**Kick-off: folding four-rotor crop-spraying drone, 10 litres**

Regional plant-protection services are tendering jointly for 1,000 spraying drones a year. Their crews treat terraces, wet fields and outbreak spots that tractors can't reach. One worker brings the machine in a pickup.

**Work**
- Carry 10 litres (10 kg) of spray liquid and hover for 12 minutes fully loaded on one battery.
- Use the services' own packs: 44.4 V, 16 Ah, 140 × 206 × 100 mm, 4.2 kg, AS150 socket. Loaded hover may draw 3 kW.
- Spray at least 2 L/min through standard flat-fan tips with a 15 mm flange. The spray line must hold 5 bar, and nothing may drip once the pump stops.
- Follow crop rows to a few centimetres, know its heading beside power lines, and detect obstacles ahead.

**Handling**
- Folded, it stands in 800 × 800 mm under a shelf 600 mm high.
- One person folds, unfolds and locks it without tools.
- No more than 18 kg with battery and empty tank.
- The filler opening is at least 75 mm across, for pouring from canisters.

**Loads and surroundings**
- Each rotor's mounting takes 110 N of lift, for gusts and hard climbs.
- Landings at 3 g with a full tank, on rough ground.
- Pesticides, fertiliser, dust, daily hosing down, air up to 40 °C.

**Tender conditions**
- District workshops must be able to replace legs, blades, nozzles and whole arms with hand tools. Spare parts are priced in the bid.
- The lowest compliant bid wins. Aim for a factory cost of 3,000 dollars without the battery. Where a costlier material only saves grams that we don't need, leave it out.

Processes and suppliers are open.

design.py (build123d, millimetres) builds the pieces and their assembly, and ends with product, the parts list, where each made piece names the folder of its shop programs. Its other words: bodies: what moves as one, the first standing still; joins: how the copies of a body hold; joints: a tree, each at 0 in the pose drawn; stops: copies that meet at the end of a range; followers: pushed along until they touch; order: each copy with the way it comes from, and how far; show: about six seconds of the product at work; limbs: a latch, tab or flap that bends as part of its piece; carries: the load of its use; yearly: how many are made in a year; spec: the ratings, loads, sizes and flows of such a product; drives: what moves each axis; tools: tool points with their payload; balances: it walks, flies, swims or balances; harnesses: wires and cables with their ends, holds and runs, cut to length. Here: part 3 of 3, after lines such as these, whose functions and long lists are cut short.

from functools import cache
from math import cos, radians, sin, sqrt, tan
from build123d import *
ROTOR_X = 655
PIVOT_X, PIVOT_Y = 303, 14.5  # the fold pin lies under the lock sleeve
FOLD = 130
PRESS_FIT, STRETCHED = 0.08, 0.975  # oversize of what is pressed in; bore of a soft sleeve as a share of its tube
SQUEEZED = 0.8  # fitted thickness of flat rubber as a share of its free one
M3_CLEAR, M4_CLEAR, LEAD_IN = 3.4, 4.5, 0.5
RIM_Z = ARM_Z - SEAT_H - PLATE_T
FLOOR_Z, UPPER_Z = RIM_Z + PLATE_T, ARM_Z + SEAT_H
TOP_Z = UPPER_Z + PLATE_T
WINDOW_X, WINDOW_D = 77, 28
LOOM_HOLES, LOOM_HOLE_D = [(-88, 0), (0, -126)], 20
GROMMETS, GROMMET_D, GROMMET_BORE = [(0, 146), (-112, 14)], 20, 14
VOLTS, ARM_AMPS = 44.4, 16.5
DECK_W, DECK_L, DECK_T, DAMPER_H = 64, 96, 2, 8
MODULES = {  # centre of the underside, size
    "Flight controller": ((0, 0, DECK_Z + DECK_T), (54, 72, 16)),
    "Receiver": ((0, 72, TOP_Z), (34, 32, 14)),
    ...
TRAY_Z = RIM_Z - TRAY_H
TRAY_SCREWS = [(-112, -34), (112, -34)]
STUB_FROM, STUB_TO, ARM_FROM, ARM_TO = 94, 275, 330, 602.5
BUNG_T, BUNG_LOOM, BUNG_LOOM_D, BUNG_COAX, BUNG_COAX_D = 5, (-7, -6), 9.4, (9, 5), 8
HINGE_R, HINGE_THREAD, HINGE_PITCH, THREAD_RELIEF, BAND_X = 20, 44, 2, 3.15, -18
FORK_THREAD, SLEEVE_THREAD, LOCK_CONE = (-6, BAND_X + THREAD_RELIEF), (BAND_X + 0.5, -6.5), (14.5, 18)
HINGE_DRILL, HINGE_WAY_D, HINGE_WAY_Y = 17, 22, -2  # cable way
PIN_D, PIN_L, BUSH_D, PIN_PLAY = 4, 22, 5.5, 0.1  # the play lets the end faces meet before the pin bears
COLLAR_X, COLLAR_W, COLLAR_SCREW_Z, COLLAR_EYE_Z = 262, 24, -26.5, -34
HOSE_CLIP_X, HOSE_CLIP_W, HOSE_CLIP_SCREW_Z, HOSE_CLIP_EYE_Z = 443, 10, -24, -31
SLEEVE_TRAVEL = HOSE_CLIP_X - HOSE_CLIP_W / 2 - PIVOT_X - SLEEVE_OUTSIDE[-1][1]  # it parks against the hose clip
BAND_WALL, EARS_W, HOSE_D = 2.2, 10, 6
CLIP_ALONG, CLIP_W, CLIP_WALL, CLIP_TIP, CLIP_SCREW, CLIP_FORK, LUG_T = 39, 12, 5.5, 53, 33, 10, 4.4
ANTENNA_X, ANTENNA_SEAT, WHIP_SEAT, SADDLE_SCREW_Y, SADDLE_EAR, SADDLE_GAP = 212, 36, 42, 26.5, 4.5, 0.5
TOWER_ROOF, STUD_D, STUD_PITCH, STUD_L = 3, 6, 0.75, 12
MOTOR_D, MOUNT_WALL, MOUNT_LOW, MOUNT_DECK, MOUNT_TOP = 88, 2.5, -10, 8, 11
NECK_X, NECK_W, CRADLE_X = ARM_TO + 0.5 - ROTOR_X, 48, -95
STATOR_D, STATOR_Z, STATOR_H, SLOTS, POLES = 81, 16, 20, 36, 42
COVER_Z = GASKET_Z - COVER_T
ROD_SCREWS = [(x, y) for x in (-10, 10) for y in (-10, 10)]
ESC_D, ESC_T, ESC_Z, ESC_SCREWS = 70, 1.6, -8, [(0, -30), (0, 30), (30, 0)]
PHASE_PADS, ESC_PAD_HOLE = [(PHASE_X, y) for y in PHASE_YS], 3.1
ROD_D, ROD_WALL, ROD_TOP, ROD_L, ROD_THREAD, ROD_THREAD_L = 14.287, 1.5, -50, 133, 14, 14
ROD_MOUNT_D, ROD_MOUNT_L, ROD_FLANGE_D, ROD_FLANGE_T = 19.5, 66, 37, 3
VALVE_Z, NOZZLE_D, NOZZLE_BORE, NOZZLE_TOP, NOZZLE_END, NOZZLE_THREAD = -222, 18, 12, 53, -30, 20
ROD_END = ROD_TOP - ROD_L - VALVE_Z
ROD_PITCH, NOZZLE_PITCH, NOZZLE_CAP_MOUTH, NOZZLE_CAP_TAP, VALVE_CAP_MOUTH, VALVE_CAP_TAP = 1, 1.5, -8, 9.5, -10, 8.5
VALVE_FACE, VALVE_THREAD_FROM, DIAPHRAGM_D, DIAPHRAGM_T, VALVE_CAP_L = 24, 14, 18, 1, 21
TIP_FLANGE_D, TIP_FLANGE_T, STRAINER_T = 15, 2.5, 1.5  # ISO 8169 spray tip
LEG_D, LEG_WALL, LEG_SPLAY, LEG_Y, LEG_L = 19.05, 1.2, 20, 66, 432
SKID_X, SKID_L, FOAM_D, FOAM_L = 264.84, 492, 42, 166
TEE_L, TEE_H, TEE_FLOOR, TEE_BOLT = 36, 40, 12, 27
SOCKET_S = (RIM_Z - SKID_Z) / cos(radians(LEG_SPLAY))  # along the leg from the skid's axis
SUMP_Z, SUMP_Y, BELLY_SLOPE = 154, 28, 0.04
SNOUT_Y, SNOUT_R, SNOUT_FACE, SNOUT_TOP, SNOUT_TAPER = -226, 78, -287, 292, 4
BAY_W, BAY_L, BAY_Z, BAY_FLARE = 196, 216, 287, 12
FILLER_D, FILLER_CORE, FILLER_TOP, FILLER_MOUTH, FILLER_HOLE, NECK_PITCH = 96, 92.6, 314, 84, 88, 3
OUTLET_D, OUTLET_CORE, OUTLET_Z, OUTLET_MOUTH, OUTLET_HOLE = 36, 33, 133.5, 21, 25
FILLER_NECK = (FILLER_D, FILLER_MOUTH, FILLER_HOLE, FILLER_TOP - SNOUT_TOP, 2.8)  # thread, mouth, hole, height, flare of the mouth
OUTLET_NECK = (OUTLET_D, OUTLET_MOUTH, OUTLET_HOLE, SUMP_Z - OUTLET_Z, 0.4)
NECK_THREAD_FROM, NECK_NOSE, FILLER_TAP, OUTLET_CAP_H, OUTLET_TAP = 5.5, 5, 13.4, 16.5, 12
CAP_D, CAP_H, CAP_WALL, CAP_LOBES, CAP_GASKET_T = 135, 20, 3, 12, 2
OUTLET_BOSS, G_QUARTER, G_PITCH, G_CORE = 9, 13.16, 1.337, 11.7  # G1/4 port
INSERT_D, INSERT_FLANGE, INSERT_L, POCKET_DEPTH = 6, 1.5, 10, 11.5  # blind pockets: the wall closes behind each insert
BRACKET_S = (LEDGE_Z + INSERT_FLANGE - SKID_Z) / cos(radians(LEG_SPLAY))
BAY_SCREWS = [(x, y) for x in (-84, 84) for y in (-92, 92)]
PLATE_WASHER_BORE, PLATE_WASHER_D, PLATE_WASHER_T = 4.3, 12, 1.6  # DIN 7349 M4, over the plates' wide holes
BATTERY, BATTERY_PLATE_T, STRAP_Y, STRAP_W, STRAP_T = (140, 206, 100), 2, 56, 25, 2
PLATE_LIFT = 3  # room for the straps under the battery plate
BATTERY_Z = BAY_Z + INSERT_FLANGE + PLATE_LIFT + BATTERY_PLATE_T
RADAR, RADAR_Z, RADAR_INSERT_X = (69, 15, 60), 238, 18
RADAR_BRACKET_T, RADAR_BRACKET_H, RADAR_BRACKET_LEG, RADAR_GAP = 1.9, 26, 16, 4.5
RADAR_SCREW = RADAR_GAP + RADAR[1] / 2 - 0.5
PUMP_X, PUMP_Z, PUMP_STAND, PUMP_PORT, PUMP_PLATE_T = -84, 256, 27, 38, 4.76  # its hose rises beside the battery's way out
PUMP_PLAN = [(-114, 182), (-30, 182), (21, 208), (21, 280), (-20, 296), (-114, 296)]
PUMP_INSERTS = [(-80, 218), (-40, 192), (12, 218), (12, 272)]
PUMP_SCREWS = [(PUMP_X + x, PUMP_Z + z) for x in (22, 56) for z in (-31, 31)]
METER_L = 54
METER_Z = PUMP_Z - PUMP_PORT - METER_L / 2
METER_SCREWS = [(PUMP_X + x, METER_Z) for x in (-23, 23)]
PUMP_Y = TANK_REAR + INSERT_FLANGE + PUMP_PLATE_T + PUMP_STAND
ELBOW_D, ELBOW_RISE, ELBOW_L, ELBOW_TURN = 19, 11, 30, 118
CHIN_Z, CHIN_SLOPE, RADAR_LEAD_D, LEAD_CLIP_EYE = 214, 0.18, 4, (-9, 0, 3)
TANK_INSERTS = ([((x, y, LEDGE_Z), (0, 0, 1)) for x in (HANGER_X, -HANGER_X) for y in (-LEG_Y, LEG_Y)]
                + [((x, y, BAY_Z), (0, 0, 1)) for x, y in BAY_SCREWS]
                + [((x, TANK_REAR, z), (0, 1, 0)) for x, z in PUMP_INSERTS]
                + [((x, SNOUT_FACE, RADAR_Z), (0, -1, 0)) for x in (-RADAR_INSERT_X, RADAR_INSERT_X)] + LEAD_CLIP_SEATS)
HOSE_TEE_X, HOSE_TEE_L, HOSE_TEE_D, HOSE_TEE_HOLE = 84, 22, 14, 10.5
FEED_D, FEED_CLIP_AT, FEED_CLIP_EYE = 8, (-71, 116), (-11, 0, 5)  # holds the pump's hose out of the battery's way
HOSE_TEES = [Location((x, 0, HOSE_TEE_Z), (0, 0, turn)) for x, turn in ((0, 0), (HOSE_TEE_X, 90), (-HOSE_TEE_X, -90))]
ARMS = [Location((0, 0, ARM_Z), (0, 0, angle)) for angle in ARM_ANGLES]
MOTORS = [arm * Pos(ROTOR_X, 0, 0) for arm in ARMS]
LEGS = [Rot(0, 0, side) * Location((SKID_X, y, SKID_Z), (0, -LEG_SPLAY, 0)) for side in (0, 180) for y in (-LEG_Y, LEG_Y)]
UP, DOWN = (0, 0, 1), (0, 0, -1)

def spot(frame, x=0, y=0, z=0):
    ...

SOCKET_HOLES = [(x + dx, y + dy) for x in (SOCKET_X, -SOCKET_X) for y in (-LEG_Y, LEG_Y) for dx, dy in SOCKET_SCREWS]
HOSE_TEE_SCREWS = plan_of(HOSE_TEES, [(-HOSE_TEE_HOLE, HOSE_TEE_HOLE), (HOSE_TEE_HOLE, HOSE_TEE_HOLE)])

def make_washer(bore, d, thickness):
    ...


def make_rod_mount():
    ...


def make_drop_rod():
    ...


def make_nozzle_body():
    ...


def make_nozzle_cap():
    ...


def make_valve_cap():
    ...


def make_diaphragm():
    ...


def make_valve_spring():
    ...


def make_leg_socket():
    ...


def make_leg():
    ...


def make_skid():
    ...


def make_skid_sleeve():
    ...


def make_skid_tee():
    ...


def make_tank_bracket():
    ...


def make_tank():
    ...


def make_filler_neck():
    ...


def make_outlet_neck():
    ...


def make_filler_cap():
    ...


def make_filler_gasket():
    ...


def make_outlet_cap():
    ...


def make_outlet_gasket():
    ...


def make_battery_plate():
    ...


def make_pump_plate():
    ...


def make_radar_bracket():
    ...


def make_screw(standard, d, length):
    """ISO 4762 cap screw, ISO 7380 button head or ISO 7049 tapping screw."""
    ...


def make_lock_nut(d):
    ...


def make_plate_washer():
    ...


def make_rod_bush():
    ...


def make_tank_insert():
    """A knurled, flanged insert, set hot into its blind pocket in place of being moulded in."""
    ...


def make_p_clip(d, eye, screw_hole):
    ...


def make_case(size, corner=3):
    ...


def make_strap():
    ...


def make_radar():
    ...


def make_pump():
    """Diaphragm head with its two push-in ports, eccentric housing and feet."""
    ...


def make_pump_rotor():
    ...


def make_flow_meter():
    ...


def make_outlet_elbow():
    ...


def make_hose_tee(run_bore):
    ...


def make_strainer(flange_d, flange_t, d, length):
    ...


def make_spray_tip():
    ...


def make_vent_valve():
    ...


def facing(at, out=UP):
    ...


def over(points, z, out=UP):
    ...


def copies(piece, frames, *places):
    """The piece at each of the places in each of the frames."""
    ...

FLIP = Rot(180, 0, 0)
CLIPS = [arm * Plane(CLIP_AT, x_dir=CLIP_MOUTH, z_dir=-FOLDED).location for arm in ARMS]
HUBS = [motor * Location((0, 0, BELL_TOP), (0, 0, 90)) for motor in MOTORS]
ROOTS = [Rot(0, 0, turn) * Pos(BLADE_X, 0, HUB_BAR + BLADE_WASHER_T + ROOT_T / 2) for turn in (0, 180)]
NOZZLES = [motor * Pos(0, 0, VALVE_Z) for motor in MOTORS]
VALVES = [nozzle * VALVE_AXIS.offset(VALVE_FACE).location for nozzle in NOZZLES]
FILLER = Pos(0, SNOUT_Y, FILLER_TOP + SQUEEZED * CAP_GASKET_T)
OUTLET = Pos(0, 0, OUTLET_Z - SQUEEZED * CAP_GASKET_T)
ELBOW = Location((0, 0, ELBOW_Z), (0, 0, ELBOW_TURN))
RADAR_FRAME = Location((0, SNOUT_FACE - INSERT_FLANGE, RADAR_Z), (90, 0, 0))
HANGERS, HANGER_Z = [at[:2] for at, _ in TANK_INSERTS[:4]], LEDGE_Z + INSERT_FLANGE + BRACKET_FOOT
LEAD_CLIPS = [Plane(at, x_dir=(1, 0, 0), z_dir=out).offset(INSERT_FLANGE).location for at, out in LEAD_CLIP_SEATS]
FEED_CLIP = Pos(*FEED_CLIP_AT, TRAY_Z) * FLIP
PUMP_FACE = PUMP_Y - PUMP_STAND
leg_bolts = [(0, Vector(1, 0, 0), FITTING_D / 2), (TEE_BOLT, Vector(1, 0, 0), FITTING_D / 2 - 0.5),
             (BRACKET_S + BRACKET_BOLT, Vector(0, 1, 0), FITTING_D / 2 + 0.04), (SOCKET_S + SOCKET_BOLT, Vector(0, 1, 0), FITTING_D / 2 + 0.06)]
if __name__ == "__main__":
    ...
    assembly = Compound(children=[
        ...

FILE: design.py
        *copies(make_rod_mount(), MOTORS, Pos(0, 0, COVER_Z) * FLIP),  # Rod mount
        *copies(make_rod_bush(), MOTORS, *over(ROD_SCREWS, COVER_Z, DOWN)),  # Rod bush
        *copies(make_screw("button", 3, 6), MOTORS, *over(ROD_SCREWS, COVER_Z - ROD_FLANGE_T, DOWN)),  # Rod screw
        *copies(make_drop_rod(), MOTORS, Pos(0, 0, ROD_TOP)),  # Drop rod
        *copies(make_nozzle_body(), NOZZLES),  # Nozzle body
        *copies(make_washer(HOSE_D, NOZZLE_BORE + PRESS_FIT, 14), NOZZLES, Pos(0, 0, ROD_END - 14)),  # Hose cartridge
        *copies(make_strainer(TIP_FLANGE_D, STRAINER_T, 9, 24), NOZZLES, Pos(0, 0, NOZZLE_END - STRAINER_T)),  # Tip strainer
        *copies(make_spray_tip(), NOZZLES, Pos(0, 0, NOZZLE_END - STRAINER_T) * FLIP),  # Spray tip

        *copies(make_nozzle_cap(), NOZZLES, Pos(0, 0, NOZZLE_END) * FLIP),  # Nozzle cap
        *copies(make_diaphragm(), VALVES),  # Diaphragm
        *copies(make_washer(5.3, 10, 1), VALVES, Pos(0, 0, DIAPHRAGM_T)),  # Valve pad
        *copies(make_valve_spring(), VALVES, Pos(0, 0, DIAPHRAGM_T + 1)),  # Valve spring
        *copies(make_valve_cap(), VALVES),  # Valve cap

        *copies(make_leg_socket(), LEGS, Pos(0, 0, SOCKET_S)),  # Leg socket
        *copies(make_screw("button", 3, 8), over(SOCKET_HOLES, FLOOR_Z)),  # Socket screw
        *copies(make_leg(), LEGS, Pos(0, 0, TEE_FLOOR)),  # Leg
        *copies(make_skid_tee(), LEGS),  # Skid tee
        *copies(make_skid(), LEGS[::2], Pos(0, LEG_Y, 0)),  # Skid
        *copies(make_skid_sleeve(), LEGS[::2], *[facing((0, LEG_Y + way * (SKID_L / 2 + 2), 0), (0, -way, 0)) for way in (-1, 1)]),  # Skid sleeve
        *copies(make_tank_bracket(), LEGS, Pos(0, 0, BRACKET_S)),  # Tank bracket
        *copies(make_screw("button", 4, 30), LEGS, *[facing(way * r + Vector(0, 0, s), way) for s, way, r in leg_bolts]),  # Leg bolt
        *copies(make_lock_nut(4), LEGS, *[facing(-way * r + Vector(0, 0, s), -way) for s, way, r in leg_bolts]),  # Leg nut

        Location() * make_tank(),  # Tank-1
        *copies(make_tank_insert(), [facing(at, out) for at, out in TANK_INSERTS]),  # Tank insert
        *copies(make_washer(4.3, 9, 0.8), over(HANGERS, HANGER_Z)),  # Tank washer
        *copies(make_screw("button", 4, 16), over(HANGERS, HANGER_Z + 0.8)),  # Tank screw
        Location((0, SNOUT_Y, SNOUT_TOP)) * make_filler_neck(),  # Filler neck-1
        Location((0, 0, SUMP_Z)) * FLIP * make_outlet_neck(),  # Outlet neck-1
        FILLER * make_filler_cap(),  # Filler cap-1
        FILLER * FLIP * make_filler_gasket(),  # Filler gasket-1
        FILLER * make_vent_valve(),  # Vent valve-1
        OUTLET * make_outlet_cap(),  # Outlet cap-1
        OUTLET * make_outlet_gasket(),  # Outlet gasket-1
        OUTLET * make_strainer(OUTLET_MOUTH + 3.6, SQUEEZED * CAP_GASKET_T, OUTLET_MOUTH - 3, 28),  # Outlet strainer-1
        ELBOW * make_outlet_elbow(),  # Outlet elbow-1
        *copies(make_washer(PLATE_WASHER_BORE, PLATE_WASHER_D, PLATE_LIFT), over(BAY_SCREWS, BAY_Z + INSERT_FLANGE)),  # Plate spacer
        Location((0, 0, BATTERY_Z - BATTERY_PLATE_T)) * make_battery_plate(),  # Battery plate-1
        *copies(make_plate_washer(), over(BAY_SCREWS, BATTERY_Z)),  # Battery plate washer
        *copies(make_screw("button", 4, 16), over(BAY_SCREWS, BATTERY_Z + PLATE_WASHER_T)),  # Battery plate screw
        Location((0, 0, BATTERY_Z)) * make_case(BATTERY),  # Battery-1
        *copies(make_strap(), [Pos(0, y, BATTERY_Z) for y in (-STRAP_Y, STRAP_Y)]),  # Battery strap
        Location((0, PUMP_FACE, 0), (90, 0, 0)) * make_pump_plate(),  # Pump plate-1
        *copies(make_plate_washer(), [facing((x, PUMP_FACE, z), (0, 1, 0)) for x, z in PUMP_INSERTS]),  # Pump plate washer
        *copies(make_screw("button", 4, 16), [facing((x, PUMP_FACE + PLATE_WASHER_T, z), (0, 1, 0)) for x, z in PUMP_INSERTS]),  # Pump plate screw
        Location((PUMP_X, PUMP_Y, PUMP_Z)) * make_pump(),  # Pump-1
        Location((PUMP_X, PUMP_Y, PUMP_Z)) * make_pump_rotor(),  # Pump rotor-1
        *copies(make_screw("button", 4, 8), [facing((x, PUMP_FACE + 3, z), (0, 1, 0)) for x, z in PUMP_SCREWS]),  # Pump screw
        Location((PUMP_X, PUMP_Y, METER_Z)) * make_flow_meter(),  # Flow meter-1
        *copies(make_screw("button", 3, 8), [facing((x, PUMP_FACE + 3, z), (0, 1, 0)) for x, z in METER_SCREWS]),  # Meter screw
        HOSE_TEES[0] * make_hose_tee(5),  # Hose tee-1
        *copies(make_hose_tee(4), HOSE_TEES[1:]),  # Reducing tee
        *copies(make_screw("tapping", 2.9, 22), over(HOSE_TEE_SCREWS, TRAY_Z - HOSE_TEE_D, DOWN)),  # Tee screw
        FEED_CLIP * make_p_clip(FEED_D, FEED_CLIP_EYE, M3_CLEAR),  # Feed clip-1
        FEED_CLIP * Pos(0, 0, 2) * make_screw("tapping", 2.9, 9.5),  # Feed clip screw-1
        RADAR_FRAME * make_radar_bracket(),  # Radar bracket-1
        *copies(make_screw("button", 4, 12), [RADAR_FRAME], *over([(-RADAR_INSERT_X, 0), (RADAR_INSERT_X, 0)], RADAR_BRACKET_T)),  # Radar bracket screw
        RADAR_FRAME * Pos(0, 0, RADAR_GAP) * make_radar(),  # Radar-1
        *copies(make_screw("button", 3, 6), [RADAR_FRAME], *[facing((way * (RADAR[0] / 2 + RADAR_BRACKET_T), 0, RADAR_SCREW), (way, 0, 0)) for way in (-1, 1)]),  # Radar screw
        *copies(make_p_clip(RADAR_LEAD_D, LEAD_CLIP_EYE, M4_CLEAR), LEAD_CLIPS),  # Lead clip
        *copies(make_screw("button", 4, 12), LEAD_CLIPS, Pos(0, 0, 2)),  # Lead clip screw
    ])


# ================================================================ product
def point(frame, x=0, y=0, z=0):
    return [round(v, 3) for v in spot(frame, x, y, z)]


def way(frame, x=0, y=0, z=0):
    return [round(v, 6) for v in (spot(frame, x, y, z) - spot(frame)).normalized()]


def names(piece, count, first=0):
    return [f"{piece}-{first + k + 1}" for k in range(count)]


def share(piece, k, count):
    """The copies that belong to arm or skid k."""
    return names(piece, count, k * count)


def thread(male, d, pitch, start, end):
    return {"male": male, "d": d, "pitch": pitch, "from": list(start), "to": list(end)}


def upright(male, d, pitch, z, length):
    return thread(male, d, pitch, (0, 0, z), (0, 0, z + length))


def put(pieces, source=None, travel=40, **more):
    step = {"put": [pieces] if isinstance(pieces, str) else pieces, **more}
    return {**step, "from": list(source), "travel": travel} if source else step


def group(name, *steps):
    return {"group": name, "steps": list(steps)}


LAMINATE = TUBE = "phenolic laminate"
ACETAL = "acetal (POM)"
NYLON, AL6061, AL7075, AL5052, A380 = "PA6-GF30", "aluminium 6061-T6", "aluminium 7075-T6", "aluminium 5052-H32", "aluminium A380"
RED, CARBON, BLACK, DARK, GREY = "#f01e23 plastic", "#343436 plastic", "#262628 plastic", "#2c2c2e paint", "#48484b paint"
ANODISED, GREY_ANODISED = "#2c2c2e anodised", "#48484b anodised"
MADE = {
    "Lower plate": (LAMINATE, CARBON), "Upper plate": (LAMINATE, CARBON), "Controller deck": (LAMINATE, CARBON), "Battery plate": (LAMINATE, "#8c8c8c plastic"),
    "Canopy": ("ASA", RED), "Lower shell": ("ASA", RED), "Shell bracket": (AL5052, "aluminium"), "Root seal": ("rubber NBR", "black rubber"),
    "Arm seat": (AL7075, ANODISED), "Seat cap": (AL7075, ANODISED), "Shear web": (AL6061, ANODISED), "Inner spacer": (AL6061, "aluminium"),
    "Distribution board": ("FR4", "black plastic"), "Speed controller": ("FR4", "green plastic"),
    "Rear stub": (TUBE, CARBON), "Front stub": (TUBE, CARBON), "Outer arm": (TUBE, CARBON), "Stub bung": ("rubber NBR", "black rubber"),
    "Hinge fork": (AL7075, ANODISED), "Hinge tongue": (AL7075, ANODISED), "Lock sleeve": (AL7075, ANODISED),
    "Clip collar": (NYLON, BLACK), "Hose clip": (NYLON, BLACK), "Arm clip": (ACETAL, BLACK), "Antenna saddle": (NYLON, BLACK), "Whip saddle": (NYLON, BLACK),
    "Motor mount": (A380, GREY), "Clamp cap": (A380, GREY), "Mount cover": (AL5052, GREY_ANODISED), "Mount gasket": ("rubber NBR", "black rubber"),
    "Lamp lens": ("PC", "#3c8c1e plastic"), "Pivot sleeve": ("stainless steel 303", "stainless steel"), "Rotor ring": ("structural steel S355", GREY),
    "Bell cap": (AL6061, GREY_ANODISED), "Rotor shaft": ("stainless steel 420", "stainless steel"),
    "Propeller hub": (AL7075, ANODISED), "Hub plate": (AL7075, ANODISED), "Blade CCW": (NYLON, CARBON), "Blade CW": (NYLON, CARBON),
    "Rod mount": ("rubber EPDM", "black rubber"), "Drop rod": (AL6061, ANODISED), "Nozzle body": (ACETAL, "#5c5c5e plastic"),
    "Nozzle cap": (ACETAL, BLACK), "Valve cap": (ACETAL, CARBON), "Diaphragm": ("rubber FKM", "black rubber"),
    "Valve spring": ("stainless spring steel 301", "stainless steel"),
    "Leg socket": (A380, DARK), "Leg": (AL6061, ANODISED), "Skid": (AL6061, ANODISED), "Skid tee": (NYLON, BLACK), "Skid sleeve": ("foam", BLACK), "Tank bracket": (NYLON, BLACK),
    "Tank": ("HDPE", "white plastic"), "Filler neck": ("HDPE", "white plastic"), "Outlet neck": ("HDPE", "white plastic"),
    "Filler cap": ("PP", BLACK), "Outlet cap": ("PP", BLACK),
    "Filler gasket": ("rubber EPDM", "black rubber"), "Outlet gasket": ("rubber EPDM", "black rubber"),
    "Pump plate": (AL5052, ANODISED), "Radar bracket": (AL5052, ANODISED),
}
THREADS = {
    "Hinge fork": [thread(True, HINGE_THREAD, HINGE_PITCH, *((x, 0, 0) for x in FORK_THREAD))],
    "Lock sleeve": [thread(False, HINGE_THREAD, HINGE_PITCH, *((x, 0, 0) for x in SLEEVE_THREAD))],
    "Drop rod": [upright(True, ROD_THREAD, ROD_PITCH, -ROD_L, ROD_THREAD_L)],
    "Nozzle body": [upright(False, ROD_THREAD, ROD_PITCH, NOZZLE_TOP, -ROD_THREAD_L), upright(True, NOZZLE_THREAD, NOZZLE_PITCH, NOZZLE_END, 10),
                    thread(True, NOZZLE_THREAD, NOZZLE_PITCH, (2.5 - VALVE_FACE, 0, 0), (-VALVE_THREAD_FROM, 0, 0))],
    "Nozzle cap": [upright(False, NOZZLE_THREAD, NOZZLE_PITCH, NOZZLE_CAP_MOUTH, NOZZLE_CAP_TAP)],
    "Valve cap": [upright(False, NOZZLE_THREAD, NOZZLE_PITCH, VALVE_CAP_MOUTH, VALVE_CAP_TAP)],
    "Antenna saddle": [upright(False, STUD_D, STUD_PITCH, ANTENNA_SEAT, -STUD_L)],
    "Whip saddle": [upright(False, STUD_D, STUD_PITCH, WHIP_SEAT, -STUD_L)],
    **{name: [thread(True, d, NECK_PITCH, (0, 0, height - NECK_NOSE), (0, 0, NECK_THREAD_FROM))]
       for name, (d, _, _, height, _) in (("Filler neck", FILLER_NECK), ("Outlet neck", OUTLET_NECK))},
    "Filler cap": [upright(False, FILLER_D, NECK_PITCH, CAP_WALL - CAP_H, FILLER_TAP)],
    "Outlet cap": [upright(False, OUTLET_D, NECK_PITCH, OUTLET_CAP_H, -OUTLET_TAP), upright(False, G_QUARTER, G_PITCH, 0, -OUTLET_BOSS)],
}
STANDARD = {
    "ISO4762 M3x10": ["Canopy screw", "Shell screw", "Hub screw", "Web screw"], "ISO4762 M3x16": ["Clamp screw"], "ISO4762 M3x14": ["Saddle screw"],
    "ISO4762 M3x35": ["Seat cap screw"], "ISO4762 M4x60": ["Cross bolt"],
    "ISO4026 M3x5": ["Arm screw"],  # flush with the tube, so that the lock sleeve slides over it
    "ISO7380 M3x5": ["Stub screw"], "ISO7380 M3x6": ["Locating screw", "Deck screw", "Rod screw", "Radar screw"],
    "ISO7380 M3x8": ["Controller screw", "Hub plate screw", "Socket screw", "Meter screw"], "ISO7380 M3x10": ["Seat screw", "Cover screw"],
    "ISO7380 M3x16": ["Band screw", "Clip screw", "Board screw"], "ISO7089 M4": ["Tank washer"],
    "ISO7380 M4x8": ["Pump screw"], "ISO7380 M4x12": ["Radar bracket screw", "Lead clip screw"], "ISO2338 3x10": ["Stator pin"],
    "ISO7380 M4x16": ["Tank screw", "Pump plate screw", "Battery plate screw"], "ISO7380 M4x30": ["Leg bolt"], "ISO7380 M5x10": ["Shaft screw"], "ISO7380 M5x20": ["Blade bolt"],
    "TAPPING 2.9x22": ["Tee screw"], "TAPPING 2.9x9.5": ["Feed clip screw"],
    "CLINCH M3": ["Clinch nut"], "ISO2338 4x22": ["Hinge pin"], "ORING 34.5x1.5": ["Sleeve O-ring"], "NYLON M5": ["Valve pad"],
    "ISO10511 M3": ["Shell nut", "Board nut", "Damper nut", "Band nut", "Clip nut", "Saddle nut"], "ISO10511 M4": ["Cross nut", "Leg nut"],
}
MOTOR_KIT = "frameless brushless motor 8120, 36N42P, 100 rpm/V, 50 V, 60 A peak"
PUMP_UNIT = "diaphragm pump with brushless motor and controller, 44 V 60 W, 3 L/min, 5 bar"
ROTOR_BEARING = "sealed ball bearing 6901-2RS C3, 12 x 24 x 6"  # both rings sit tight, hence the greater clearance
UNITS = {  # name, material, finish, grams, threads
    "Stator": (MOTOR_KIT, "steel", "copper", 400), "Magnet set": (MOTOR_KIT, "steel", "nickel", 55),
    "Bearing outer ring": (ROTOR_BEARING, "steel", "steel"), "Bearing inner ring": (ROTOR_BEARING, "steel", "steel"),
    "Battery": ("lithium polymer battery 12S 44.4 V 16 Ah with protection board, fuse, thermistor and AS150 anti-spark socket", "ABS", CARBON, 4200),
    "Battery strap": ("hook-and-loop strap 25 x 560", "fabric", BLACK, 14),
    "Flight controller": ("crop-spraying flight controller with IMU, barometer and two compasses, 5 V 3 W", "aluminium", DARK, 90),
    "Receiver": ("2.4 GHz control and telemetry receiver, 5 V 1 W", "ABS", BLACK, 20),
    "RTK box": ("dual-antenna RTK receiver, CAN, 5 V 2 W", "aluminium", GREY, 60),
    "Bus hub": ("CAN hub, 5 V", "ABS", BLACK, 25),
    "Power module": ("power module 18-60 V to 5 V 3 A", "aluminium", DARK, 40),
    "RTK antenna": ("helical GNSS antenna with M6 x 0.75 stud and lead", "ASA", BLACK, 24, [upright(True, STUD_D, STUD_PITCH, 0, -STUD_L)]),
    "Whip antenna": ("2.4 GHz whip antenna with M6 x 0.75 stud and lead", "ABS", BLACK, 8, [upright(True, STUD_D, STUD_PITCH, 0, -STUD_L)]),
    "Radar": ("24 GHz obstacle radar, CAN, 5 V 2 W, IP67, with lead and M8 plug", "PC", BLACK, 90,
              [thread(False, 3, 0.5, (s * RADAR[0] / 2, 0, RADAR[1] / 2 - 0.5), (s * (RADAR[0] / 2 - 6), 0, RADAR[1] / 2 - 0.5)) for s in (-1, 1)]),
    "Pump": (PUMP_UNIT, NYLON, BLACK, 270), "Pump rotor": (PUMP_UNIT, "steel", DARK, 70),
    "Flow meter": ("turbine flow meter 0.3-6 L/min, 5 V, M8 socket, 12 mm push-in and stem", ACETAL, "white plastic", 45),
    "Outlet elbow": ("push-in swivel elbow G1/4 x 12 with seal", ACETAL, BLACK, 24, [thread(True, G_QUARTER, G_PITCH, (0, 0, ELBOW_RISE), (0, 0, ELBOW_RISE + 8))]),
    "Hose tee": ("push-in tee fitting 8 x 8 x 8", ACETAL, BLACK, 11), "Reducing tee": ("push-in tee fitting 6 x 8 x 6", ACETAL, BLACK, 11),
    "Hose cartridge": ("push-in cartridge fitting for 6 mm hose, with seal", ACETAL, "blue plastic", 2),
    "Outlet strainer": ("suction strainer, 30 mesh", "stainless steel 316", "stainless steel", 6),
    "Tip strainer": ("tip strainer with seal, 100 mesh", "PP", "green plastic", 1),
    "Spray tip": ("flat-fan spray tip 110-015, 0.6 L/min at 3 bar", ACETAL, CARBON, 2),
    "Vent valve": ("umbrella vent valve 12", "silicone", "black rubber", 0.3),
    "Tank insert": (f"flanged heat-set insert M4 x 10, knurled, {INSERT_D} over the knurl", "brass C360", "brass", 2.2, [upright(False, 4, 0.7, INSERT_FLANGE, -INSERT_FLANGE - INSERT_L)]),
    "Plate spacer": ("spacer 4.3 x 12 x 3", AL6061, ANODISED, 0.8),
    **dict.fromkeys(("Battery plate washer", "Pump plate washer"), ("DIN 7349 washer M4", "stainless steel 304", "blackened steel", 1.2)),
    "Lead clip": ("nylon P-clip for 4 mm cable", "PA6", "white plastic", 0.5), "Feed clip": ("nylon P-clip for 8 mm hose", "PA6", BLACK, 0.7),
    "Damper": ("silicone vibration mount 10 x 8, M3 stud and nut", "steel", "blue plastic", 2,
               [thread(True, 3, 0.5, (0, 0, 0), (0, 0, -8)), thread(False, 3, 0.5, (0, 0, DAMPER_H), (0, 0, 3))]),
    "Grommet": ("rubber grommet 20 x 14", "rubber", "black rubber", 2),
    "Lead grommet": ("push-in sealing grommet 13 for five wires, 2 x 4.6 and 3 x 1.1", "rubber", "black rubber", 0.8),
    "Phase grommet": ("silicone wire grommet 5 x 3", "silicone", "black rubber", 0.1),  # its lips on the wire are left out
    "Rod bush": ("flanged spacer bush 3.2 x 4.5 x 3", "stainless steel 304", "blackened steel", 0.3),
    "Board spacer": ("nylon spacer 3.2 x 6 x 6", "PA6", BLACK, 0.2),
    "Hinge bush": (f"plain bush 4 x 5.5 x 8, reamed to {PIN_D + PIN_PLAY} once pressed in", "phosphor bronze", "bronze", 0.8),
    "Shaft washer": ("ISO 7093 washer M5", "stainless steel 304", "stainless steel", 1.5),
    "Blade washer": ("steel-backed PTFE thrust washer 8.2 x 20 x 1", "stainless steel 304", "blackened steel", 1.8),
    "Wave washer": ("single-wave spring washer 8.4 x 20 x 0.35, 1.5 high, 40 N at 0.6", "stainless spring steel 301", "blackened steel", 0.7),  # as squeezed
    "Blade bush": ("plain bush 8 x 10 x 6", "phosphor bronze", "bronze", 1.5),
    "Thermal pad": ("self-adhesive thermal pad 14 x 44 x 4, 6 W/mK", "silicone", "grey plastic", 7),  # as squeezed
}
pieces = {name: {"folder": name.lower().replace(" ", "_"), "material": material, "finish": finish} for name, (material, finish) in MADE.items()}
for name, threads in THREADS.items():
    pieces[name]["threads"] = threads
pieces |= {name: {"bought": size} for size, users in STANDARD.items() for name in users}
for name, piece in pieces.items():  # black stainless fasteners; those without a lock nut get thread locker
    if name.endswith(("screw", "bolt", "nut", "Tank washer")):
        piece |= {"material": "stainless steel 304", "finish": "blackened steel"}
pieces |= {name: dict(zip(("bought", "material", "finish", "grams", "threads"), unit)) for name, unit in UNITS.items()}

# The sleeve turns and slides on its arm. Five and a half turns run it off the fork's thread; then it is slid back along the tube.
UNSCREWED = SLEEVE_THREAD[1] - SLEEVE_THREAD[0]


def unscrewed(n):
    return {f"lock {n}.turn": 360 * UNSCREWED / HINGE_PITCH, f"lock {n}.slide": UNSCREWED}


def stowed(n):
    """The sleeve run back and both blades laid along the arm."""
    return {**unscrewed(n), f"lock {n}.slide": SLEEVE_TRAVEL, f"blade {n}a": 90, f"blade {n}b": -90}


TEES = ["Hose tee-1", *names("Reducing tee", 2)]
STUBS = names("Rear stub", 2) + names("Front stub", 2)
bodies = {"frame": ["Lower plate-1"], "filler cap": ["Filler cap-1", "Filler gasket-1", "Vent valve-1"], "pump rotor": ["Pump rotor-1"]}
joints = [
    {"name": "filler", "type": "screw", "on": "frame", "moves": "filler cap", "at": point(FILLER), "axis": UP, "pitch": NECK_PITCH, "range": [0, 2160], "comes_out": True},
    {"name": "pump", "type": "hinge", "on": "frame", "moves": "pump rotor", "at": [PUMP_X + 60, PUMP_Y, PUMP_Z], "axis": [1, 0, 0]}]
drives = [{"joint": "pump", "by": ["Pump-1", "Pump rotor-1"], "rated": 0.13, "peak": 0.3, "speed": 21000}]
joins = [*([bracket, "Canopy-1", "glue"] for bracket in names("Shell bracket", 4)),
         *([nut, bracket, "press"] for nut, bracket in zip(names("Clinch nut", 4), names("Shell bracket", 4))),
         *([insert, "Tank-1", "press"] for insert in names("Tank insert", len(TANK_INSERTS))),
         *([web, "Lower plate-1", "glue"] for web in names("Shear web", 8)),
         *([f"Skid sleeve-{k + 1}", f"Skid-{k // 2 + 1}", "press"] for k in range(4)),
         ["Flight controller-1", "Controller deck-1", "glue"], ["Power module-1", "Lower plate-1", "glue"],  # these and the next three stick on foam tape
         *([module, "Upper plate-1", "glue"] for module in ("Receiver-1", "RTK box-1", "Bus hub-1")),
         *([strap, "Battery-1", "tie"] for strap in names("Battery strap", 2)),  # closed by hook and loop
         ["Filler neck-1", "Tank-1", "weld"], ["Outlet neck-1", "Tank-1", "weld"],  # spin-welded
         ["Vent valve-1", "Filler cap-1", "press"], ["Filler gasket-1", "Filler cap-1", "press"]]
stops, limbs, followers = [], [], []
arm_steps, drive_steps, nozzle_steps, propeller_steps = [], [], [], []

for k, (arm, motor, hub) in enumerate(zip(ARMS, MOTORS, HUBS)):
    n, out, back, left, right = k + 1, way(arm, 1), way(arm, -1), way(arm, 0, 1), way(arm, 0, -1)
    own = {piece: f"{piece}-{n}" for piece in pieces}
    inner, outer = share("Bearing inner ring", k, 2), share("Bearing outer ring", k, 2)
    band_screws, band_nuts, washers = share("Band screw", k, 2), share("Band nut", k, 2), share("Blade washer", k, 4)
    blades, bushes, arm_screws = share("Blade CW" if k % 2 else "Blade CCW", k // 2, 2), share("Blade bush", k, 2), share("Arm screw", k, 2)
    bodies[f"arm {n}"] = [own[piece] for piece in (
        "Hinge tongue", "Hinge bush", "Outer arm", "Hose clip", "Motor mount", "Lead grommet", "Clamp cap", "Locating screw", "Stator pin", "Stator",
        "Speed controller", "Thermal pad", "Mount gasket", "Mount cover", "Lamp lens", "Rod mount", "Drop rod", "Nozzle body", "Hose cartridge", "Tip strainer",
        "Spray tip", "Nozzle cap", "Diaphragm", "Valve pad", "Valve spring", "Valve cap")] + [
        band_screws[1], band_nuts[1], *outer, *share("Clamp screw", k, 4), *share("Controller screw", k, 3), *share("Cover screw", k, 4), *share("Rod screw", k, 4),
        *share("Rod bush", k, 4), *share("Phase grommet", k, 3), *arm_screws]
    bodies[f"sleeve {n}"] = [own["Lock sleeve"], own["Sleeve O-ring"]]
    bodies[f"rotor {n}"] = [own[piece] for piece in ("Bell cap", "Rotor ring", "Magnet set", "Rotor shaft", "Inner spacer", "Shaft washer", "Shaft screw", "Propeller hub", "Hub plate")] + [
        *inner, *washers, *share("Hub screw", k, 4), *share("Hub plate screw", k, 2), *share("Blade bolt", k, 2), *share("Pivot sleeve", k, 2),
        *share("Wave washer", k, 2)]
    joints += [
        {"name": f"fold {n}", "type": "hinge", "on": "frame", "moves": f"arm {n}", "at": point(arm, PIVOT_X, PIVOT_Y), "axis": UP, "range": [0, FOLD],
         "after": stowed(n), "holds_by": [own["Lock sleeve"], own["Hinge fork"]]},
        {"name": f"lock {n}", "type": "turn-slide", "on": f"arm {n}", "moves": f"sleeve {n}", "at": point(arm, PIVOT_X), "axis": out,
         "range": [0, SLEEVE_TRAVEL], "holds_by": [own["Sleeve O-ring"], own["Hinge tongue"]]},
        {"name": f"rotor {n}", "type": "hinge", "on": f"arm {n}", "moves": f"rotor {n}", "at": point(motor, z=STATOR_Z), "axis": DOWN if k % 2 else UP}]
    # 0.095 N m/A: 26 A without end and 58 A at the peak. A rotor lifts 6.5 kg at 2500 rpm and 2.4 N m, and 11.3 kg at 3300 rpm and 4.2 N m.
    drives.append({"joint": f"rotor {n}", "by": [own["Stator"], own["Magnet set"]], "rated": 2.5, "peak": 5.5, "speed": 24000})
    for blade, bush, root, letter in zip(blades, bushes, ROOTS, "ab"):
        bodies[f"blade {n}{letter}"] = [blade, bush]
        joins.append([bush, blade, "press"])
        propeller_steps.append(group(f"blade {n}{letter}", put(blade), put(bush, UP)))
        joints.append({"name": f"blade {n}{letter}", "type": "hinge", "on": f"rotor {n}", "moves": f"blade {n}{letter}", "at": point(hub * root), "axis": UP,
                       "range": [-122, 114] if k % 2 else [-114, 122], "holds_by": [washers[2 * "ab".index(letter)], blade]})
    stops += [{"joint": f"fold {n}", "at": 0, "between": [own["Hinge tongue"], own["Hinge fork"]]},
              {"joint": f"fold {n}", "at": FOLD, "between": [own["Outer arm"], own["Arm clip"]]},
              {"joint": f"lock {n}.slide", "at": 0, "between": [own["Lock sleeve"], own["Hinge tongue"]]},
              {"joint": f"lock {n}.slide", "at": SLEEVE_TRAVEL, "between": [own["Lock sleeve"], own["Hose clip"]]}]
    for side, jaw in ((1, "upper"), (-1, "lower")):
        limbs.append({"name": f"{jaw} jaw {n}", "of": own["Arm clip"], "box": [[-25, min(side * 7, side * 26), -CLIP_W], [26, max(side * 7, side * 26), CLIP_W]],
                      "at": point(CLIPS[k], -19, side * 7), "axis": way(CLIPS[k], z=side), "range": [0, 8.5]})  # the tube spreads each jaw by 8 degrees, 2.2% of strain
        followers.append({"joint": f"{jaw} jaw {n}", "between": [f"{jaw} jaw {n}", own["Outer arm"]], "toward": -1})
    joins += [[own["Hinge fork"], STUBS[k], "glue"], [own["Hinge tongue"], own["Outer arm"], "glue"], [own["Hinge pin"], own["Hinge fork"], "press"],
              [own["Hinge bush"], own["Hinge tongue"], "press"], [own["Root seal"], STUBS[k], "press"], [own["Clip collar"], STUBS[k], "clamp"],
              [own["Hose clip"], own["Outer arm"], "clamp"], [own["Motor mount"], own["Outer arm"], "clamp"], [own["Stator"], own["Motor mount"], "glue"],
              [own["Magnet set"], own["Rotor ring"], "glue"], [own["Bell cap"], own["Rotor ring"], "press"], [own["Rotor shaft"], own["Bell cap"], "press"],
              # the bell cap is pressed in with retaining compound, and the shaft has a light j5 fit in its bearings
              *([bearing, own["Motor mount"], "press"] for bearing in outer), *([bearing, own["Rotor shaft"], "press"] for bearing in inner),
              [own["Lamp lens"], own["Mount cover"], "glue"], [own["Thermal pad"], own["Mount cover"], "glue"], [own["Lead grommet"], own["Motor mount"], "press"],
              [own["Stub bung"], STUBS[k], "press"], [own["Stator pin"], own["Motor mount"], "press"],
              [own["Drop rod"], own["Rod mount"], "glue"], [own["Hose cartridge"], own["Nozzle body"], "press"],
              *([grommet, own["Motor mount"], "press"] for grommet in share("Phase grommet", k, 3))]

    arm_steps += [
        group(f"tongue {n}", put(own["Hinge tongue"]), put(own["Hinge bush"], UP)),
        group(f"sleeve {n}", put(own["Lock sleeve"]), put(own["Sleeve O-ring"], out)),
        group(f"boom {n}", put(STUBS[k]), put(own["Stub bung"], back), put(own["Root seal"], back, 110),
              put(own["Clip collar"], out), put(own["Hinge fork"], out, 60), put(own["Stub screw"], DOWN),
              put(band_screws[0], right), put(band_nuts[0], left), put(own["Arm clip"], way(CLIPS[k], 1)), put(own["Clip screw"], UP), put(own["Clip nut"], DOWN),
              put(f"@tongue {n}", out), put(own["Hinge pin"], UP), put(f"@sleeve {n}", out, 100), put(own["Outer arm"], out, 60), put(arm_screws[0], DOWN), put(arm_screws[1], UP),
              put(own["Hose clip"], out, 180), put(band_screws[1], right), put(band_nuts[1], left)),
        put(f"@boom {n}", UP, 80)]
    drive_steps += [
        group(f"bell {n}", put(own["Bell cap"]), put(own["Rotor ring"], DOWN), put(own["Magnet set"], DOWN), put(own["Rotor shaft"], UP, 50)),
        group(f"controller {n}", put(own["Speed controller"])),
        group(f"motor {n}", put(own["Motor mount"]), put(own["Lead grommet"], back, 60), put(share("Phase grommet", k, 3), UP),
              put([outer[1], inner[1]], UP), put(own["Inner spacer"], DOWN, 70), put([outer[0], inner[0]], DOWN, 50), put(own["Stator pin"], UP),
              put(own["Stator"], UP), put(f"@bell {n}", UP, 50), put(own["Shaft washer"], DOWN), put(own["Shaft screw"], DOWN),
              put(f"@controller {n}", DOWN), put(share("Controller screw", k, 3), DOWN)),
        put(f"@motor {n}", out, 60), put(own["Clamp cap"], UP), put(own["Locating screw"], UP), put(share("Clamp screw", k, 4), DOWN),
        group(f"cover {n}", put(own["Mount cover"]), put(own["Lamp lens"], DOWN), put(own["Thermal pad"], UP)),
        put(own["Mount gasket"], DOWN), put(f"@cover {n}", DOWN), put(share("Cover screw", k, 4), DOWN)]
    nozzle_steps += [
        group(f"rod {n}", put(own["Rod mount"]), put(own["Drop rod"], DOWN)), put(f"@rod {n}", DOWN),
        put(share("Rod bush", k, 4), DOWN, 15), put(share("Rod screw", k, 4), DOWN, 15),
        group(f"nozzle {n}", put(own["Nozzle body"]), put(own["Hose cartridge"], UP), put(own["Diaphragm"], back), put(own["Valve pad"], back), put(own["Valve spring"], back),
              put(own["Valve cap"], back), put(own["Tip strainer"], DOWN), put(own["Spray tip"], DOWN), put(own["Nozzle cap"], DOWN)),
        put(f"@nozzle {n}", DOWN)]
    propeller_steps += [
        group(f"propeller {n}", put(own["Propeller hub"]), put(share("Pivot sleeve", k, 2), UP), put(washers[0::2], UP), put(f"@blade {n}a", UP), put(f"@blade {n}b", UP),
              put(washers[1::2], UP), put(share("Wave washer", k, 2), UP), put(own["Hub plate"], UP),
              put(share("Hub plate screw", k, 2), UP), put(share("Blade bolt", k, 2), UP)),
        put(f"@propeller {n}", UP), put(share("Hub screw", k, 4), UP)]

aerial_steps, gear_steps, bracket_bolts, socket_bolts = [], [], [], []
for k in range(2):
    n, leg = k + 1, LEGS[2 * k]
    joins.append([f"Antenna saddle-{n}", STUBS[k], "clamp"])
    aerial_steps += [put(f"Antenna saddle-{n}", UP), put(f"Whip saddle-{n}", DOWN), put(share("Saddle screw", k, 2), UP), put(share("Saddle nut", k, 2), DOWN),
                     put(f"RTK antenna-{n}", UP), put(f"Whip antenna-{n}", DOWN)]
    bolts, nuts, tees, sleeves = share("Leg bolt", k, 8), share("Leg nut", k, 8), share("Skid tee", k, 2), share("Skid sleeve", k, 2)
    fore, aft = way(leg, 0, -1), way(leg, 0, 1)
    gear_steps.append(group(f"gear {n}", put(f"Skid-{n}"), put(tees[0], fore, 220), put(tees[1], aft, 220), put(share("Leg", k, 2), way(leg, z=1)),
                            put(bolts[0::4] + bolts[1::4], way(leg, 1)), put(nuts[0::4] + nuts[1::4], way(leg, -1)), put(sleeves[0], fore, 180), put(sleeves[1], aft, 180)))
    bracket_bolts.append([put(bolts[2::4], aft), put(nuts[2::4], fore)])
    socket_bolts.append([put(bolts[3::4], aft), put(nuts[3::4], fore, 12)])

inserts = names("Tank insert", len(TANK_INSERTS))
REAR, FRONT = (0, 1, 0), (0, -1, 0)
order = [
    put("Lower plate-1"), put(names("Grommet", 2), UP), put(names("Leg socket", 4), DOWN), put(names("Socket screw", 16), UP),
    put(names("Arm seat", 8), UP), put(names("Seat screw", 16), DOWN),
    put(names("Shear web", 8), UP, 60), group("power board", put("Distribution board-1")),
    put(names("Board spacer", 4), UP), put("@power board", UP), put(names("Board screw", 4), UP), put(names("Board nut", 4), DOWN), put("Power module-1", UP),
    *arm_steps, put(names("Seat cap", 8), UP),
    group("upper deck", put("Upper plate-1"), put(names("Damper", 4), UP), put(names("Damper nut", 4), DOWN), put("Controller deck-1", UP), put(names("Deck screw", 4), UP),
          put(["Flight controller-1", "Receiver-1", "RTK box-1", "Bus hub-1"], UP)),
    put("@upper deck", UP), put(names("Seat cap screw", 16), UP), put(names("Web screw", 16), UP), put(names("Cross bolt", 4), UP, 70), put(names("Cross nut", 4), DOWN),
    *drive_steps, *aerial_steps,
    group("lower shell", put("Lower shell-1"), put(TEES, DOWN), put(names("Tee screw", 6), DOWN), put("Feed clip-1", DOWN), put("Feed clip screw-1", DOWN)),
    put("@lower shell", DOWN, 60), put(names("Shell screw", 2), DOWN),
    *(put(nut, path=[[0, 0, 12], [x, 0, 0]]) for nut, (x, _) in zip(names("Shell nut", 2), TRAY_SCREWS)),
    *gear_steps,
    group("battery plate", put("Battery plate-1"), put(names("Battery strap", 2), in_place="threaded")),
    group("tank", put("Tank-1"), put("Filler neck-1", UP), put("Outlet neck-1", DOWN), put(inserts[:8], UP), put(inserts[8:12], REAR), put(inserts[12:14], FRONT),
          *(put(piece, way(clip, z=1)) for k, clip in enumerate(LEAD_CLIPS) for piece in (inserts[14 + k], f"Lead clip-{k + 1}", f"Lead clip screw-{k + 1}")),
          put(["Outlet strainer-1"], DOWN), put("Outlet gasket-1", DOWN), put("Outlet cap-1", DOWN), put("Outlet elbow-1", DOWN),
          put(names("Plate spacer", 4), UP), put("@battery plate", UP), put(names("Battery plate washer", 4), UP), put(names("Battery plate screw", 4), UP),
          put("Pump plate-1", REAR), put(names("Pump plate washer", 4), REAR), put(names("Pump plate screw", 4), REAR),
          put(["Pump-1", "Pump rotor-1"], REAR), put(names("Pump screw", 4), REAR), put("Flow meter-1", DOWN), put(names("Meter screw", 2), REAR),
          put("Radar bracket-1", FRONT), put(names("Radar bracket screw", 2), FRONT), put("Radar-1", FRONT), put("Radar screw-1", (-1, 0, 0)), put("Radar screw-2", (1, 0, 0)),
          put(names("Tank bracket", 4), UP), put(names("Tank washer", 4), UP), put(names("Tank screw", 4), UP), put("@gear 1", way(LEGS[0], z=-1), 190), *bracket_bolts[0]),
    put("@tank", way(LEGS[0], z=-1), 60), *socket_bolts[0], put("@gear 2", way(LEGS[2], z=-1), 190), *bracket_bolts[1], *socket_bolts[1],
    *nozzle_steps,
    *(group(f"shell bracket {n}", put(f"Shell bracket-{n}"), put(f"Clinch nut-{n}", UP)) for n in range(1, 5)),
    group("canopy", put("Canopy-1"), *(put(f"@shell bracket {n}", DOWN) for n in range(1, 5))),
    put("@canopy", UP, 130), put(names("Canopy screw", 4), DOWN),
    *propeller_steps,
    group("filler cap", put("Filler cap-1"), put(["Filler gasket-1", "Vent valve-1"], DOWN)), put("@filler cap", UP, 30),
    put("Battery-1", path=[[0, 0, 13], [0, 260, 0]]),
]

# VBAT  44.4 V, 68 A in loaded hover: battery with its own fuse, AS150, 6 AWG to the distribution board. Pulling this plug stops everything.
#       4 x 16.5 A (38 A for seconds): XT60 and 12 AWG in braid through each arm to its speed controller, which holds the three phases under 58 A.
# VPUMP 44.4 V, 1.4 A behind a 4 A fuse: XT30 and 20 AWG to the pump's own controller.
# VAUX  44.4 V, 0.35 A behind a 2 A fuse: XT30 and 20 AWG to the power module.
# +5V   1.7 A from the power module: flight controller, and through it receiver, RTK box, flow meter, bus hub and radar.
# The flight controller sends a pulse to each speed controller and to the pump, and counts the rotors' turns and the flow meter's pulses.
def port(on, by, at, out, **more):
    return {"on": on, "by": by, "at": list(at), "out": list(out), **more}


def module_port(module, pins, out, along=0):
    """A JST GH socket in a side or the top of a module."""
    at, size = MODULES[module]
    row = (0, 1, 0) if out[0] else (1, 0, 0)
    mouth = Vector(at) + Vector(0, 0, size[2] / 2) + Vector([s * o / 2 for s, o in zip(size, out)]) + Vector(row) * along
    return port(f"{module}-1", f"JST GH {pins}", mouth, out, row=list(row), keyed="labelled as its socket")


def pair(a, b, size, amps, plus="VBAT"):
    return [["GND", f"{a}.1", f"{b}.1", f"{size} black silicone", amps], [plus, f"{a}.2", f"{b}.2", f"{size} red silicone", amps]]


def signals(a, b, nets, amps=0.02, far_pins=range(1, 7)):
    return [[net, f"{a}.{pin}", f"{b}.{far}", f"AWG26 {COLOURS.get(net, 'white')} silicone", amps if net in SUPPLY else 0.02] for pin, (net, far) in enumerate(zip(nets, far_pins), 1)]


def patch_lead(name, a, b, via, nets, amps):
    return {"name": name, "after": "Cross nut-4", "ends": {"a": a, "b": b}, "runs": [{"via": ["a", *via, "b"], "cover": "twisted"}], "wires": signals("a", "b", nets, amps)}


def single(name, after, kind, d, a, b, via, **holds):
    return {"name": name, "after": after, "ends": {"a": a, "b": b}, "holds": holds, "runs": [["a", *via, "b"]], "cables": [{"kind": kind, "d": d, "from": "a", "to": "b"}]}


def tee_port(k, x=0, y=0):
    return port(TEES[k], "fitting", point(HOSE_TEES[k], x * HOSE_TEE_L, y * HOSE_TEE_L), way(HOSE_TEES[k], x, y))


LEFT, RIGHT, PDB, FC = (-1, 0, 0), (1, 0, 0), "Distribution board-1", "Flight controller"
COLOURS, SUPPLY = {"GND": "black", "+5V": "red", "CANH": "yellow", "CANL": "green", "RPM": "yellow", "TX": "blue"}, ("GND", "+5V")
CAN, CAN_PINS = ["+5V", "CANH", "CANL", "GND"], (1, 3, 4, 5)  # the pins of a five-way M8 plug for CANopen
LOOM_LEG, TANK_HUNG, RADAR_PLUGS = LEGS[2], "Leg nut-16", (PUMP_PLAN[0][0] - 5.6, PUMP_FACE, METER_Z + 8)
harnesses = [
    # The battery lead and the arm looms are soldered to their boards on the bench, and get their plugs once they are through the grommets.
    {"name": "Battery lead", "after": "Board nut-4",
     "ends": {"board": {"board": PDB, "ref": "J1", "out": list(REAR), "after": PDB},
              "pack": port("Battery-1", "AS150", (0, BATTERY[1] / 2, BATTERY_Z + 70), REAR, row=list(RIGHT), after="Battery-1", fitted_in_place=True)},
     "holds": {"exit": {"by": "Grommet-1", "at": [*GROMMETS[0], RIM_Z], "along": list(DOWN)}},
     "runs": [["board", 130, [0, 85, 468], [0, 125, 478], "exit", 125, [0, 160, 405], [0, 164, 371], "pack"]], "wires": pair("board", "pack", "AWG6", 68)},
    {"name": "Power module lead", "after": "Power module-1",
     "ends": {"board": {"board": PDB, "ref": "J7"}, "module": port("Power module-1", "lead", module_port("Power module", 2, REAR)["at"], REAR, row=list(RIGHT))},
     "runs": [["board", 60, [0, -94, 465], "module"]], "wires": pair("board", "module", "AWG20", 0.35, "VAUX")},
    patch_lead("Controller supply", module_port("Power module", 6, UP), module_port(FC, 6, FRONT, 14), [145, [0, -128, 500], [16, -105, 522], [18, -65, 520]],
               ["+5V", *CAN, "GND"], 0.85),
    patch_lead("Hub lead", module_port(FC, 4, FRONT, -4), module_port("Bus hub", 4, UP), [55, [-3, -58, 524], [0, -73, 528]], CAN, 0.4),
    patch_lead("Receiver lead", module_port(FC, 5, REAR, -6), module_port("Receiver", 5, UP), [50, [-5, 53, 523], [0, 66, 527]], ["+5V", "SBUS", "TX", "RX", "GND"], 0.2),
    patch_lead("RTK lead", module_port(FC, 4, REAR, 12), module_port("RTK box", 4, UP, 12), [90, [12, 75, 521], [12, 107, 527]], CAN, 0.4),
    # Three plugs and the pressure hose part the tank from the airframe. All of them keep clear of the battery's way out.
    {"name": "Belly loom", "after": TANK_HUNG,
     "ends": {"board": {"board": PDB, "ref": "J6"}, "rate": module_port(FC, 2, LEFT, 7), "flow": module_port(FC, 3, LEFT, -7), "hub": module_port("Bus hub", 4, LEFT),
              "pump": port("Pump-1", "M8 4", (PUMP_X + 40, PUMP_Y, PUMP_Z - 23), DOWN, row=list(RIGHT)),
              "meter": port("Flow meter-1", "M8 3", (PUMP_X - 17, PUMP_Y, METER_Z), LEFT, row=list(REAR)),
              "radar": port("Pump plate-1", "M8 5", RADAR_PLUGS, UP, row=list(RIGHT), mates="Radar lead.plug")},
     "holds": {"deck": {"at": [*LOOM_HOLES[0], TOP_Z + 4], "along": list(DOWN)},
               "exit": {"at": [*GROMMETS[1], FLOOR_Z + 3], "along": list(DOWN)},
               "high": {"tie": "Leg-3", "at": point(LOOM_LEG, 0, -13.5, SOCKET_S - 83.4), "along": way(LOOM_LEG, z=-1)},
               "fork": {"tie": "Pump plate-1", "at": [PUMP_X - 25, PUMP_FACE + 4, PUMP_Z + 14], "along": list(DOWN)}},
     "runs": [["rate", 65, "deck"], ["flow", 65, "deck"], ["hub", 130, [-60, -78, 512], [-80, -40, 518], "deck"], ["board", 65, [-95, 8, 472], "exit"],
              {"via": ["deck", 65, "exit", 145, [-118, 30, 405], [-118, 80, 395], "high", 130, [-125, 122, 322], "fork"], "cover": "braid"},
              {"via": ["fork", 175, [-110, 175, 225], [-88, 186, 190], [-58, 175, 178], "pump"], "cover": "braid"},
              {"via": ["fork", 115, [-145, 155, 215], "meter"], "cover": "braid"},
              {"via": ["fork", 46, "radar"], "cover": "braid"}],
     "wires": [*pair("board", "pump", "AWG20", 1.4, "VPUMP"), ["RATE", "rate.1", "pump.3", "AWG26 white silicone", 0.02], ["GND", "rate.2", "pump.4", "AWG26 black silicone", 0.02],
               *signals("flow", "meter", ["+5V", "FLOW", "GND"]), *signals("hub", "radar", CAN, 0.4, CAN_PINS)]},
    {"name": "Radar lead", "after": "Radar screw-2",
     "ends": {"radar": port("Radar-1", "lead", point(RADAR_FRAME, 0, -RADAR[2] / 2 - 13, RADAR_GAP + RADAR[1] / 2), DOWN, row=list(RIGHT)),
              "plug": port("Pump plate-1", "M8 5", RADAR_PLUGS, DOWN, row=list(RIGHT), mates="Belly loom.radar", after=TANK_HUNG)},
     "holds": {f"clip {n}": {"by": f"Lead clip-{n}", "at": point(clip, *LEAD_CLIP_EYE), "along": way(clip, y=-1)} for n, clip in enumerate(LEAD_CLIPS, 1)},
     "runs": [["radar", 100, [-3, -278, 172], "clip 1", 145, [-30, -150, 160], "clip 2", 182, [-41, 0, 149], "clip 3", 125, [-65, 126, 148], [-108, 134, 142], "plug"]],
     "cables": [{"kind": "4x0.14 twisted pair cable", "d": RADAR_LEAD_D, "from": "plug", "to": "radar",
                 "cores": [[net, str(pin), str(core), COLOURS[net], 0.4 if net in SUPPLY else 0.02] for core, (net, pin) in enumerate(zip(CAN, CAN_PINS), 1)]}]},
    single("Suction hose", "Meter screw-2", "white PU hose 12x8", 12, port("Outlet elbow-1", "fitting", point(ELBOW, ELBOW_L), way(ELBOW, 1)),
           port("Flow meter-1", "fitting", (PUMP_X, PUMP_Y, METER_Z - METER_L / 2), DOWN), [186, point(ELBOW, 125), point(ELBOW, 167, z=14)]),
    single("Pressure hose", TANK_HUNG, "white PU hose 8x5", FEED_D, port("Pump-1", "fitting", (PUMP_X, PUMP_Y, PUMP_Z + PUMP_PORT), UP),
           {**tee_port(0, y=1), "after": "Feed clip screw-1"}, [160, [-84, 162, 390], "clip", 136, [-41, 66, 424]],
           clip={"by": "Feed clip-1", "at": point(FEED_CLIP, *FEED_CLIP_EYE), "along": list(FRONT), "after": "Feed clip screw-1"}),
    *(single(f"Cross hose {k}", "Tee screw-6", "white PU hose 8x5", FEED_D, tee_port(0, side), tee_port(k, y=1), [40]) for k, side in ((1, 1), (2, -1))),
]

for k, (arm, motor) in enumerate(zip(ARMS, MOTORS)):
    n, out, esc = k + 1, way(arm, 1), f"Speed controller-{k + 1}"
    sx, sy = (1 if v > 0 else -1 for v in out[:2])
    harnesses += [
        {"name": f"Arm loom {n}", "after": f"Clamp screw-{4 * n}",
         "ends": {"board": {"board": PDB, "ref": f"J{n + 1}", "fitted_in_place": True}, "fc": {**module_port(FC, 3, (sx, 0, 0), 26 * sy), "fitted_in_place": True},
                  **{end: {"board": esc, "ref": ref, "out": way(arm, -1), "after": esc} for end, ref in (("power", "J1"), ("signal", "J2"))}},
         "holds": {"root": {"by": f"Stub bung-{n}", "at": point(arm, STUB_FROM + BUNG_T / 2, *BUNG_LOOM), "along": out},
                   "neck": {"by": f"Lead grommet-{n}", "at": point(motor, NECK_X + 1), "along": out}},
         "runs": [["board", 25, "root"], ["fc", 90, point(arm, WINDOW_X - 6, -4, 32), point(arm, WINDOW_X + 3, -6, 6), "root"],
                  {"via": ["root", 543, point(arm, 200, -2, -4), point(arm, PIVOT_X, HINGE_WAY_Y), point(arm, 400, 7, -4), point(arm, 470, -8, 2), point(arm, 540, 7, -4), "neck"],
                   "cover": "braid"},
                  ["neck", 22, "power"], ["neck", 32, "signal"]],
         "wires": pair("board", "power", "AWG12", ARM_AMPS) + signals("fc", "signal", ["PWM", "RPM", "GND"])},
        # The winding's leads drop through the controller's plated holes and are soldered from below.
        *({"name": f"Phase lead {n}{phase}", "after": f"Controller screw-{3 * n}",
           "ends": {"esc": port(esc, "solder", point(motor, *pad, ESC_Z), UP), "stator": port(f"Stator-{n}", "lead", point(motor, *pad, STATOR_Z), DOWN)},
           "runs": [["esc", 23, "stator"]], "wires": [[phase, "esc.1", "stator.1", f"AWG12 {colour} PTFE", 23]]}
          for phase, pad, colour in zip("UVW", PHASE_PADS, ("yellow", "blue", "orange"))),
        single(f"Nozzle hose {n}", f"Rod screw-{4 * n}", "white PU hose 6x4", HOSE_D, tee_port(1 if sx > 0 else 2, sx * sy),
               port(f"Hose cartridge-{n}", "fitting", point(motor, z=ROD_TOP - ROD_L), UP),
               [208, point(arm, 120, 0, -52), point(arm, ANTENNA_X, -11, -52), "collar", 189, "clip", 330,
                *(point(arm, x, 0, z) for x, z in ((547, -26), (594, -33), (620, -56), (647, -98), (ROTOR_X, -130)))],
               collar={"by": f"Clip collar-{n}", "at": point(arm, COLLAR_X, 0, COLLAR_EYE_Z), "along": out},
               clip={"by": f"Hose clip-{n}", "at": point(arm, HOSE_CLIP_X, 0, HOSE_CLIP_EYE_Z), "along": out})]
    if arm in ARMS[:2]:
        for aerial, module, plug, side, seat, arch in (("RTK antenna", "RTK box", "SMA", 1, ANTENNA_SEAT, (62, 100)), ("Whip antenna", "Receiver", "U.FL", -1, WHIP_SEAT, (36, 70))):
            socket = port(f"{module}-1", plug, module_port(module, 1, (sx, 0, 0))["at"], (sx, 0, 0), fitted_in_place=True)
            if plug == "U.FL":
                socket = port(f"{module}-1", plug, module_port(module, 1, UP, 12 * sx)["at"], UP, exit=[sx, 0, 0])
            inside = [point(arm, x, BUNG_COAX[0], z) for x, z in ((ANTENNA_X - 30, 9 * side), (STUB_FROM + BUNG_T / 2, BUNG_COAX[1] + 1.5 * side), (WINDOW_X + 3 * side, 26))]
            harnesses.append(single(f"{aerial} lead {n}", f"{aerial}-{n}", "coax", 1.8,
                                    port(f"{aerial}-{n}", "lead", point(arm, ANTENNA_X, 0, side * (seat - STUD_L)), (0, 0, -side)), socket, [239, *inside, [sx * arch[0], arch[1], 512]]))
SPINNING = {**{f"rotor {n}": 1800 for n in range(1, 5)}, "pump": 1800}
FREED, STOWED = ({joint: value for n in range(1, 5) for joint, value in state(n).items()} for state in (unscrewed, stowed))
FOLDS = [f"fold {n}" for n in range(1, 5)]
product = {
    "name": "Folding 10-litre crop-spraying quadcopter",
    "yearly": 1000,
    "pieces": pieces, "bodies": bodies, "joins": joins, "joints": joints, "stops": stops, "limbs": limbs, "followers": followers,
    "drives": drives, "balances": True, "order": order, "harnesses": harnesses,
    "tools": [{"on": "Tank-1", "at": [0, -35, 235], "payload_kg": 10}],
    "carries": [{"on": ["Tank-1"], "newtons": 100}],
    "show": [{"move": SPINNING, "seconds": 3.5, "steady": True},
             {"move": FREED, "seconds": 0.5}, {"move": STOWED, "seconds": 0.6}, {"move": dict.fromkeys(FOLDS, FOLD), "seconds": 1.2},
             {"move": dict.fromkeys(FOLDS, 0), "seconds": 1.2}, {"move": dict.fromkeys(STOWED, 0) | FREED, "seconds": 0.6}, {"move": dict.fromkeys(FREED, 0), "seconds": 0.5}],
    "spec": {"grams": 15200, "size": [None, None, 570], "volts": VOLTS, "watts": 3000, "run_hours": 0.2,
             "loads": [{"on": "Motor mount-1", "newtons": 110, "way": list(UP), "at": point(MOTORS[0], z=MOUNT_TOP)}, {"in": "Nozzle body-1", "bar": 5}],
             "flows": [{"of": "water", "bar": 0, "in": [0, SNOUT_Y, SNOUT_TOP], "out": point(ELBOW, ELBOW_L - 2), "bore": 5}]},
}
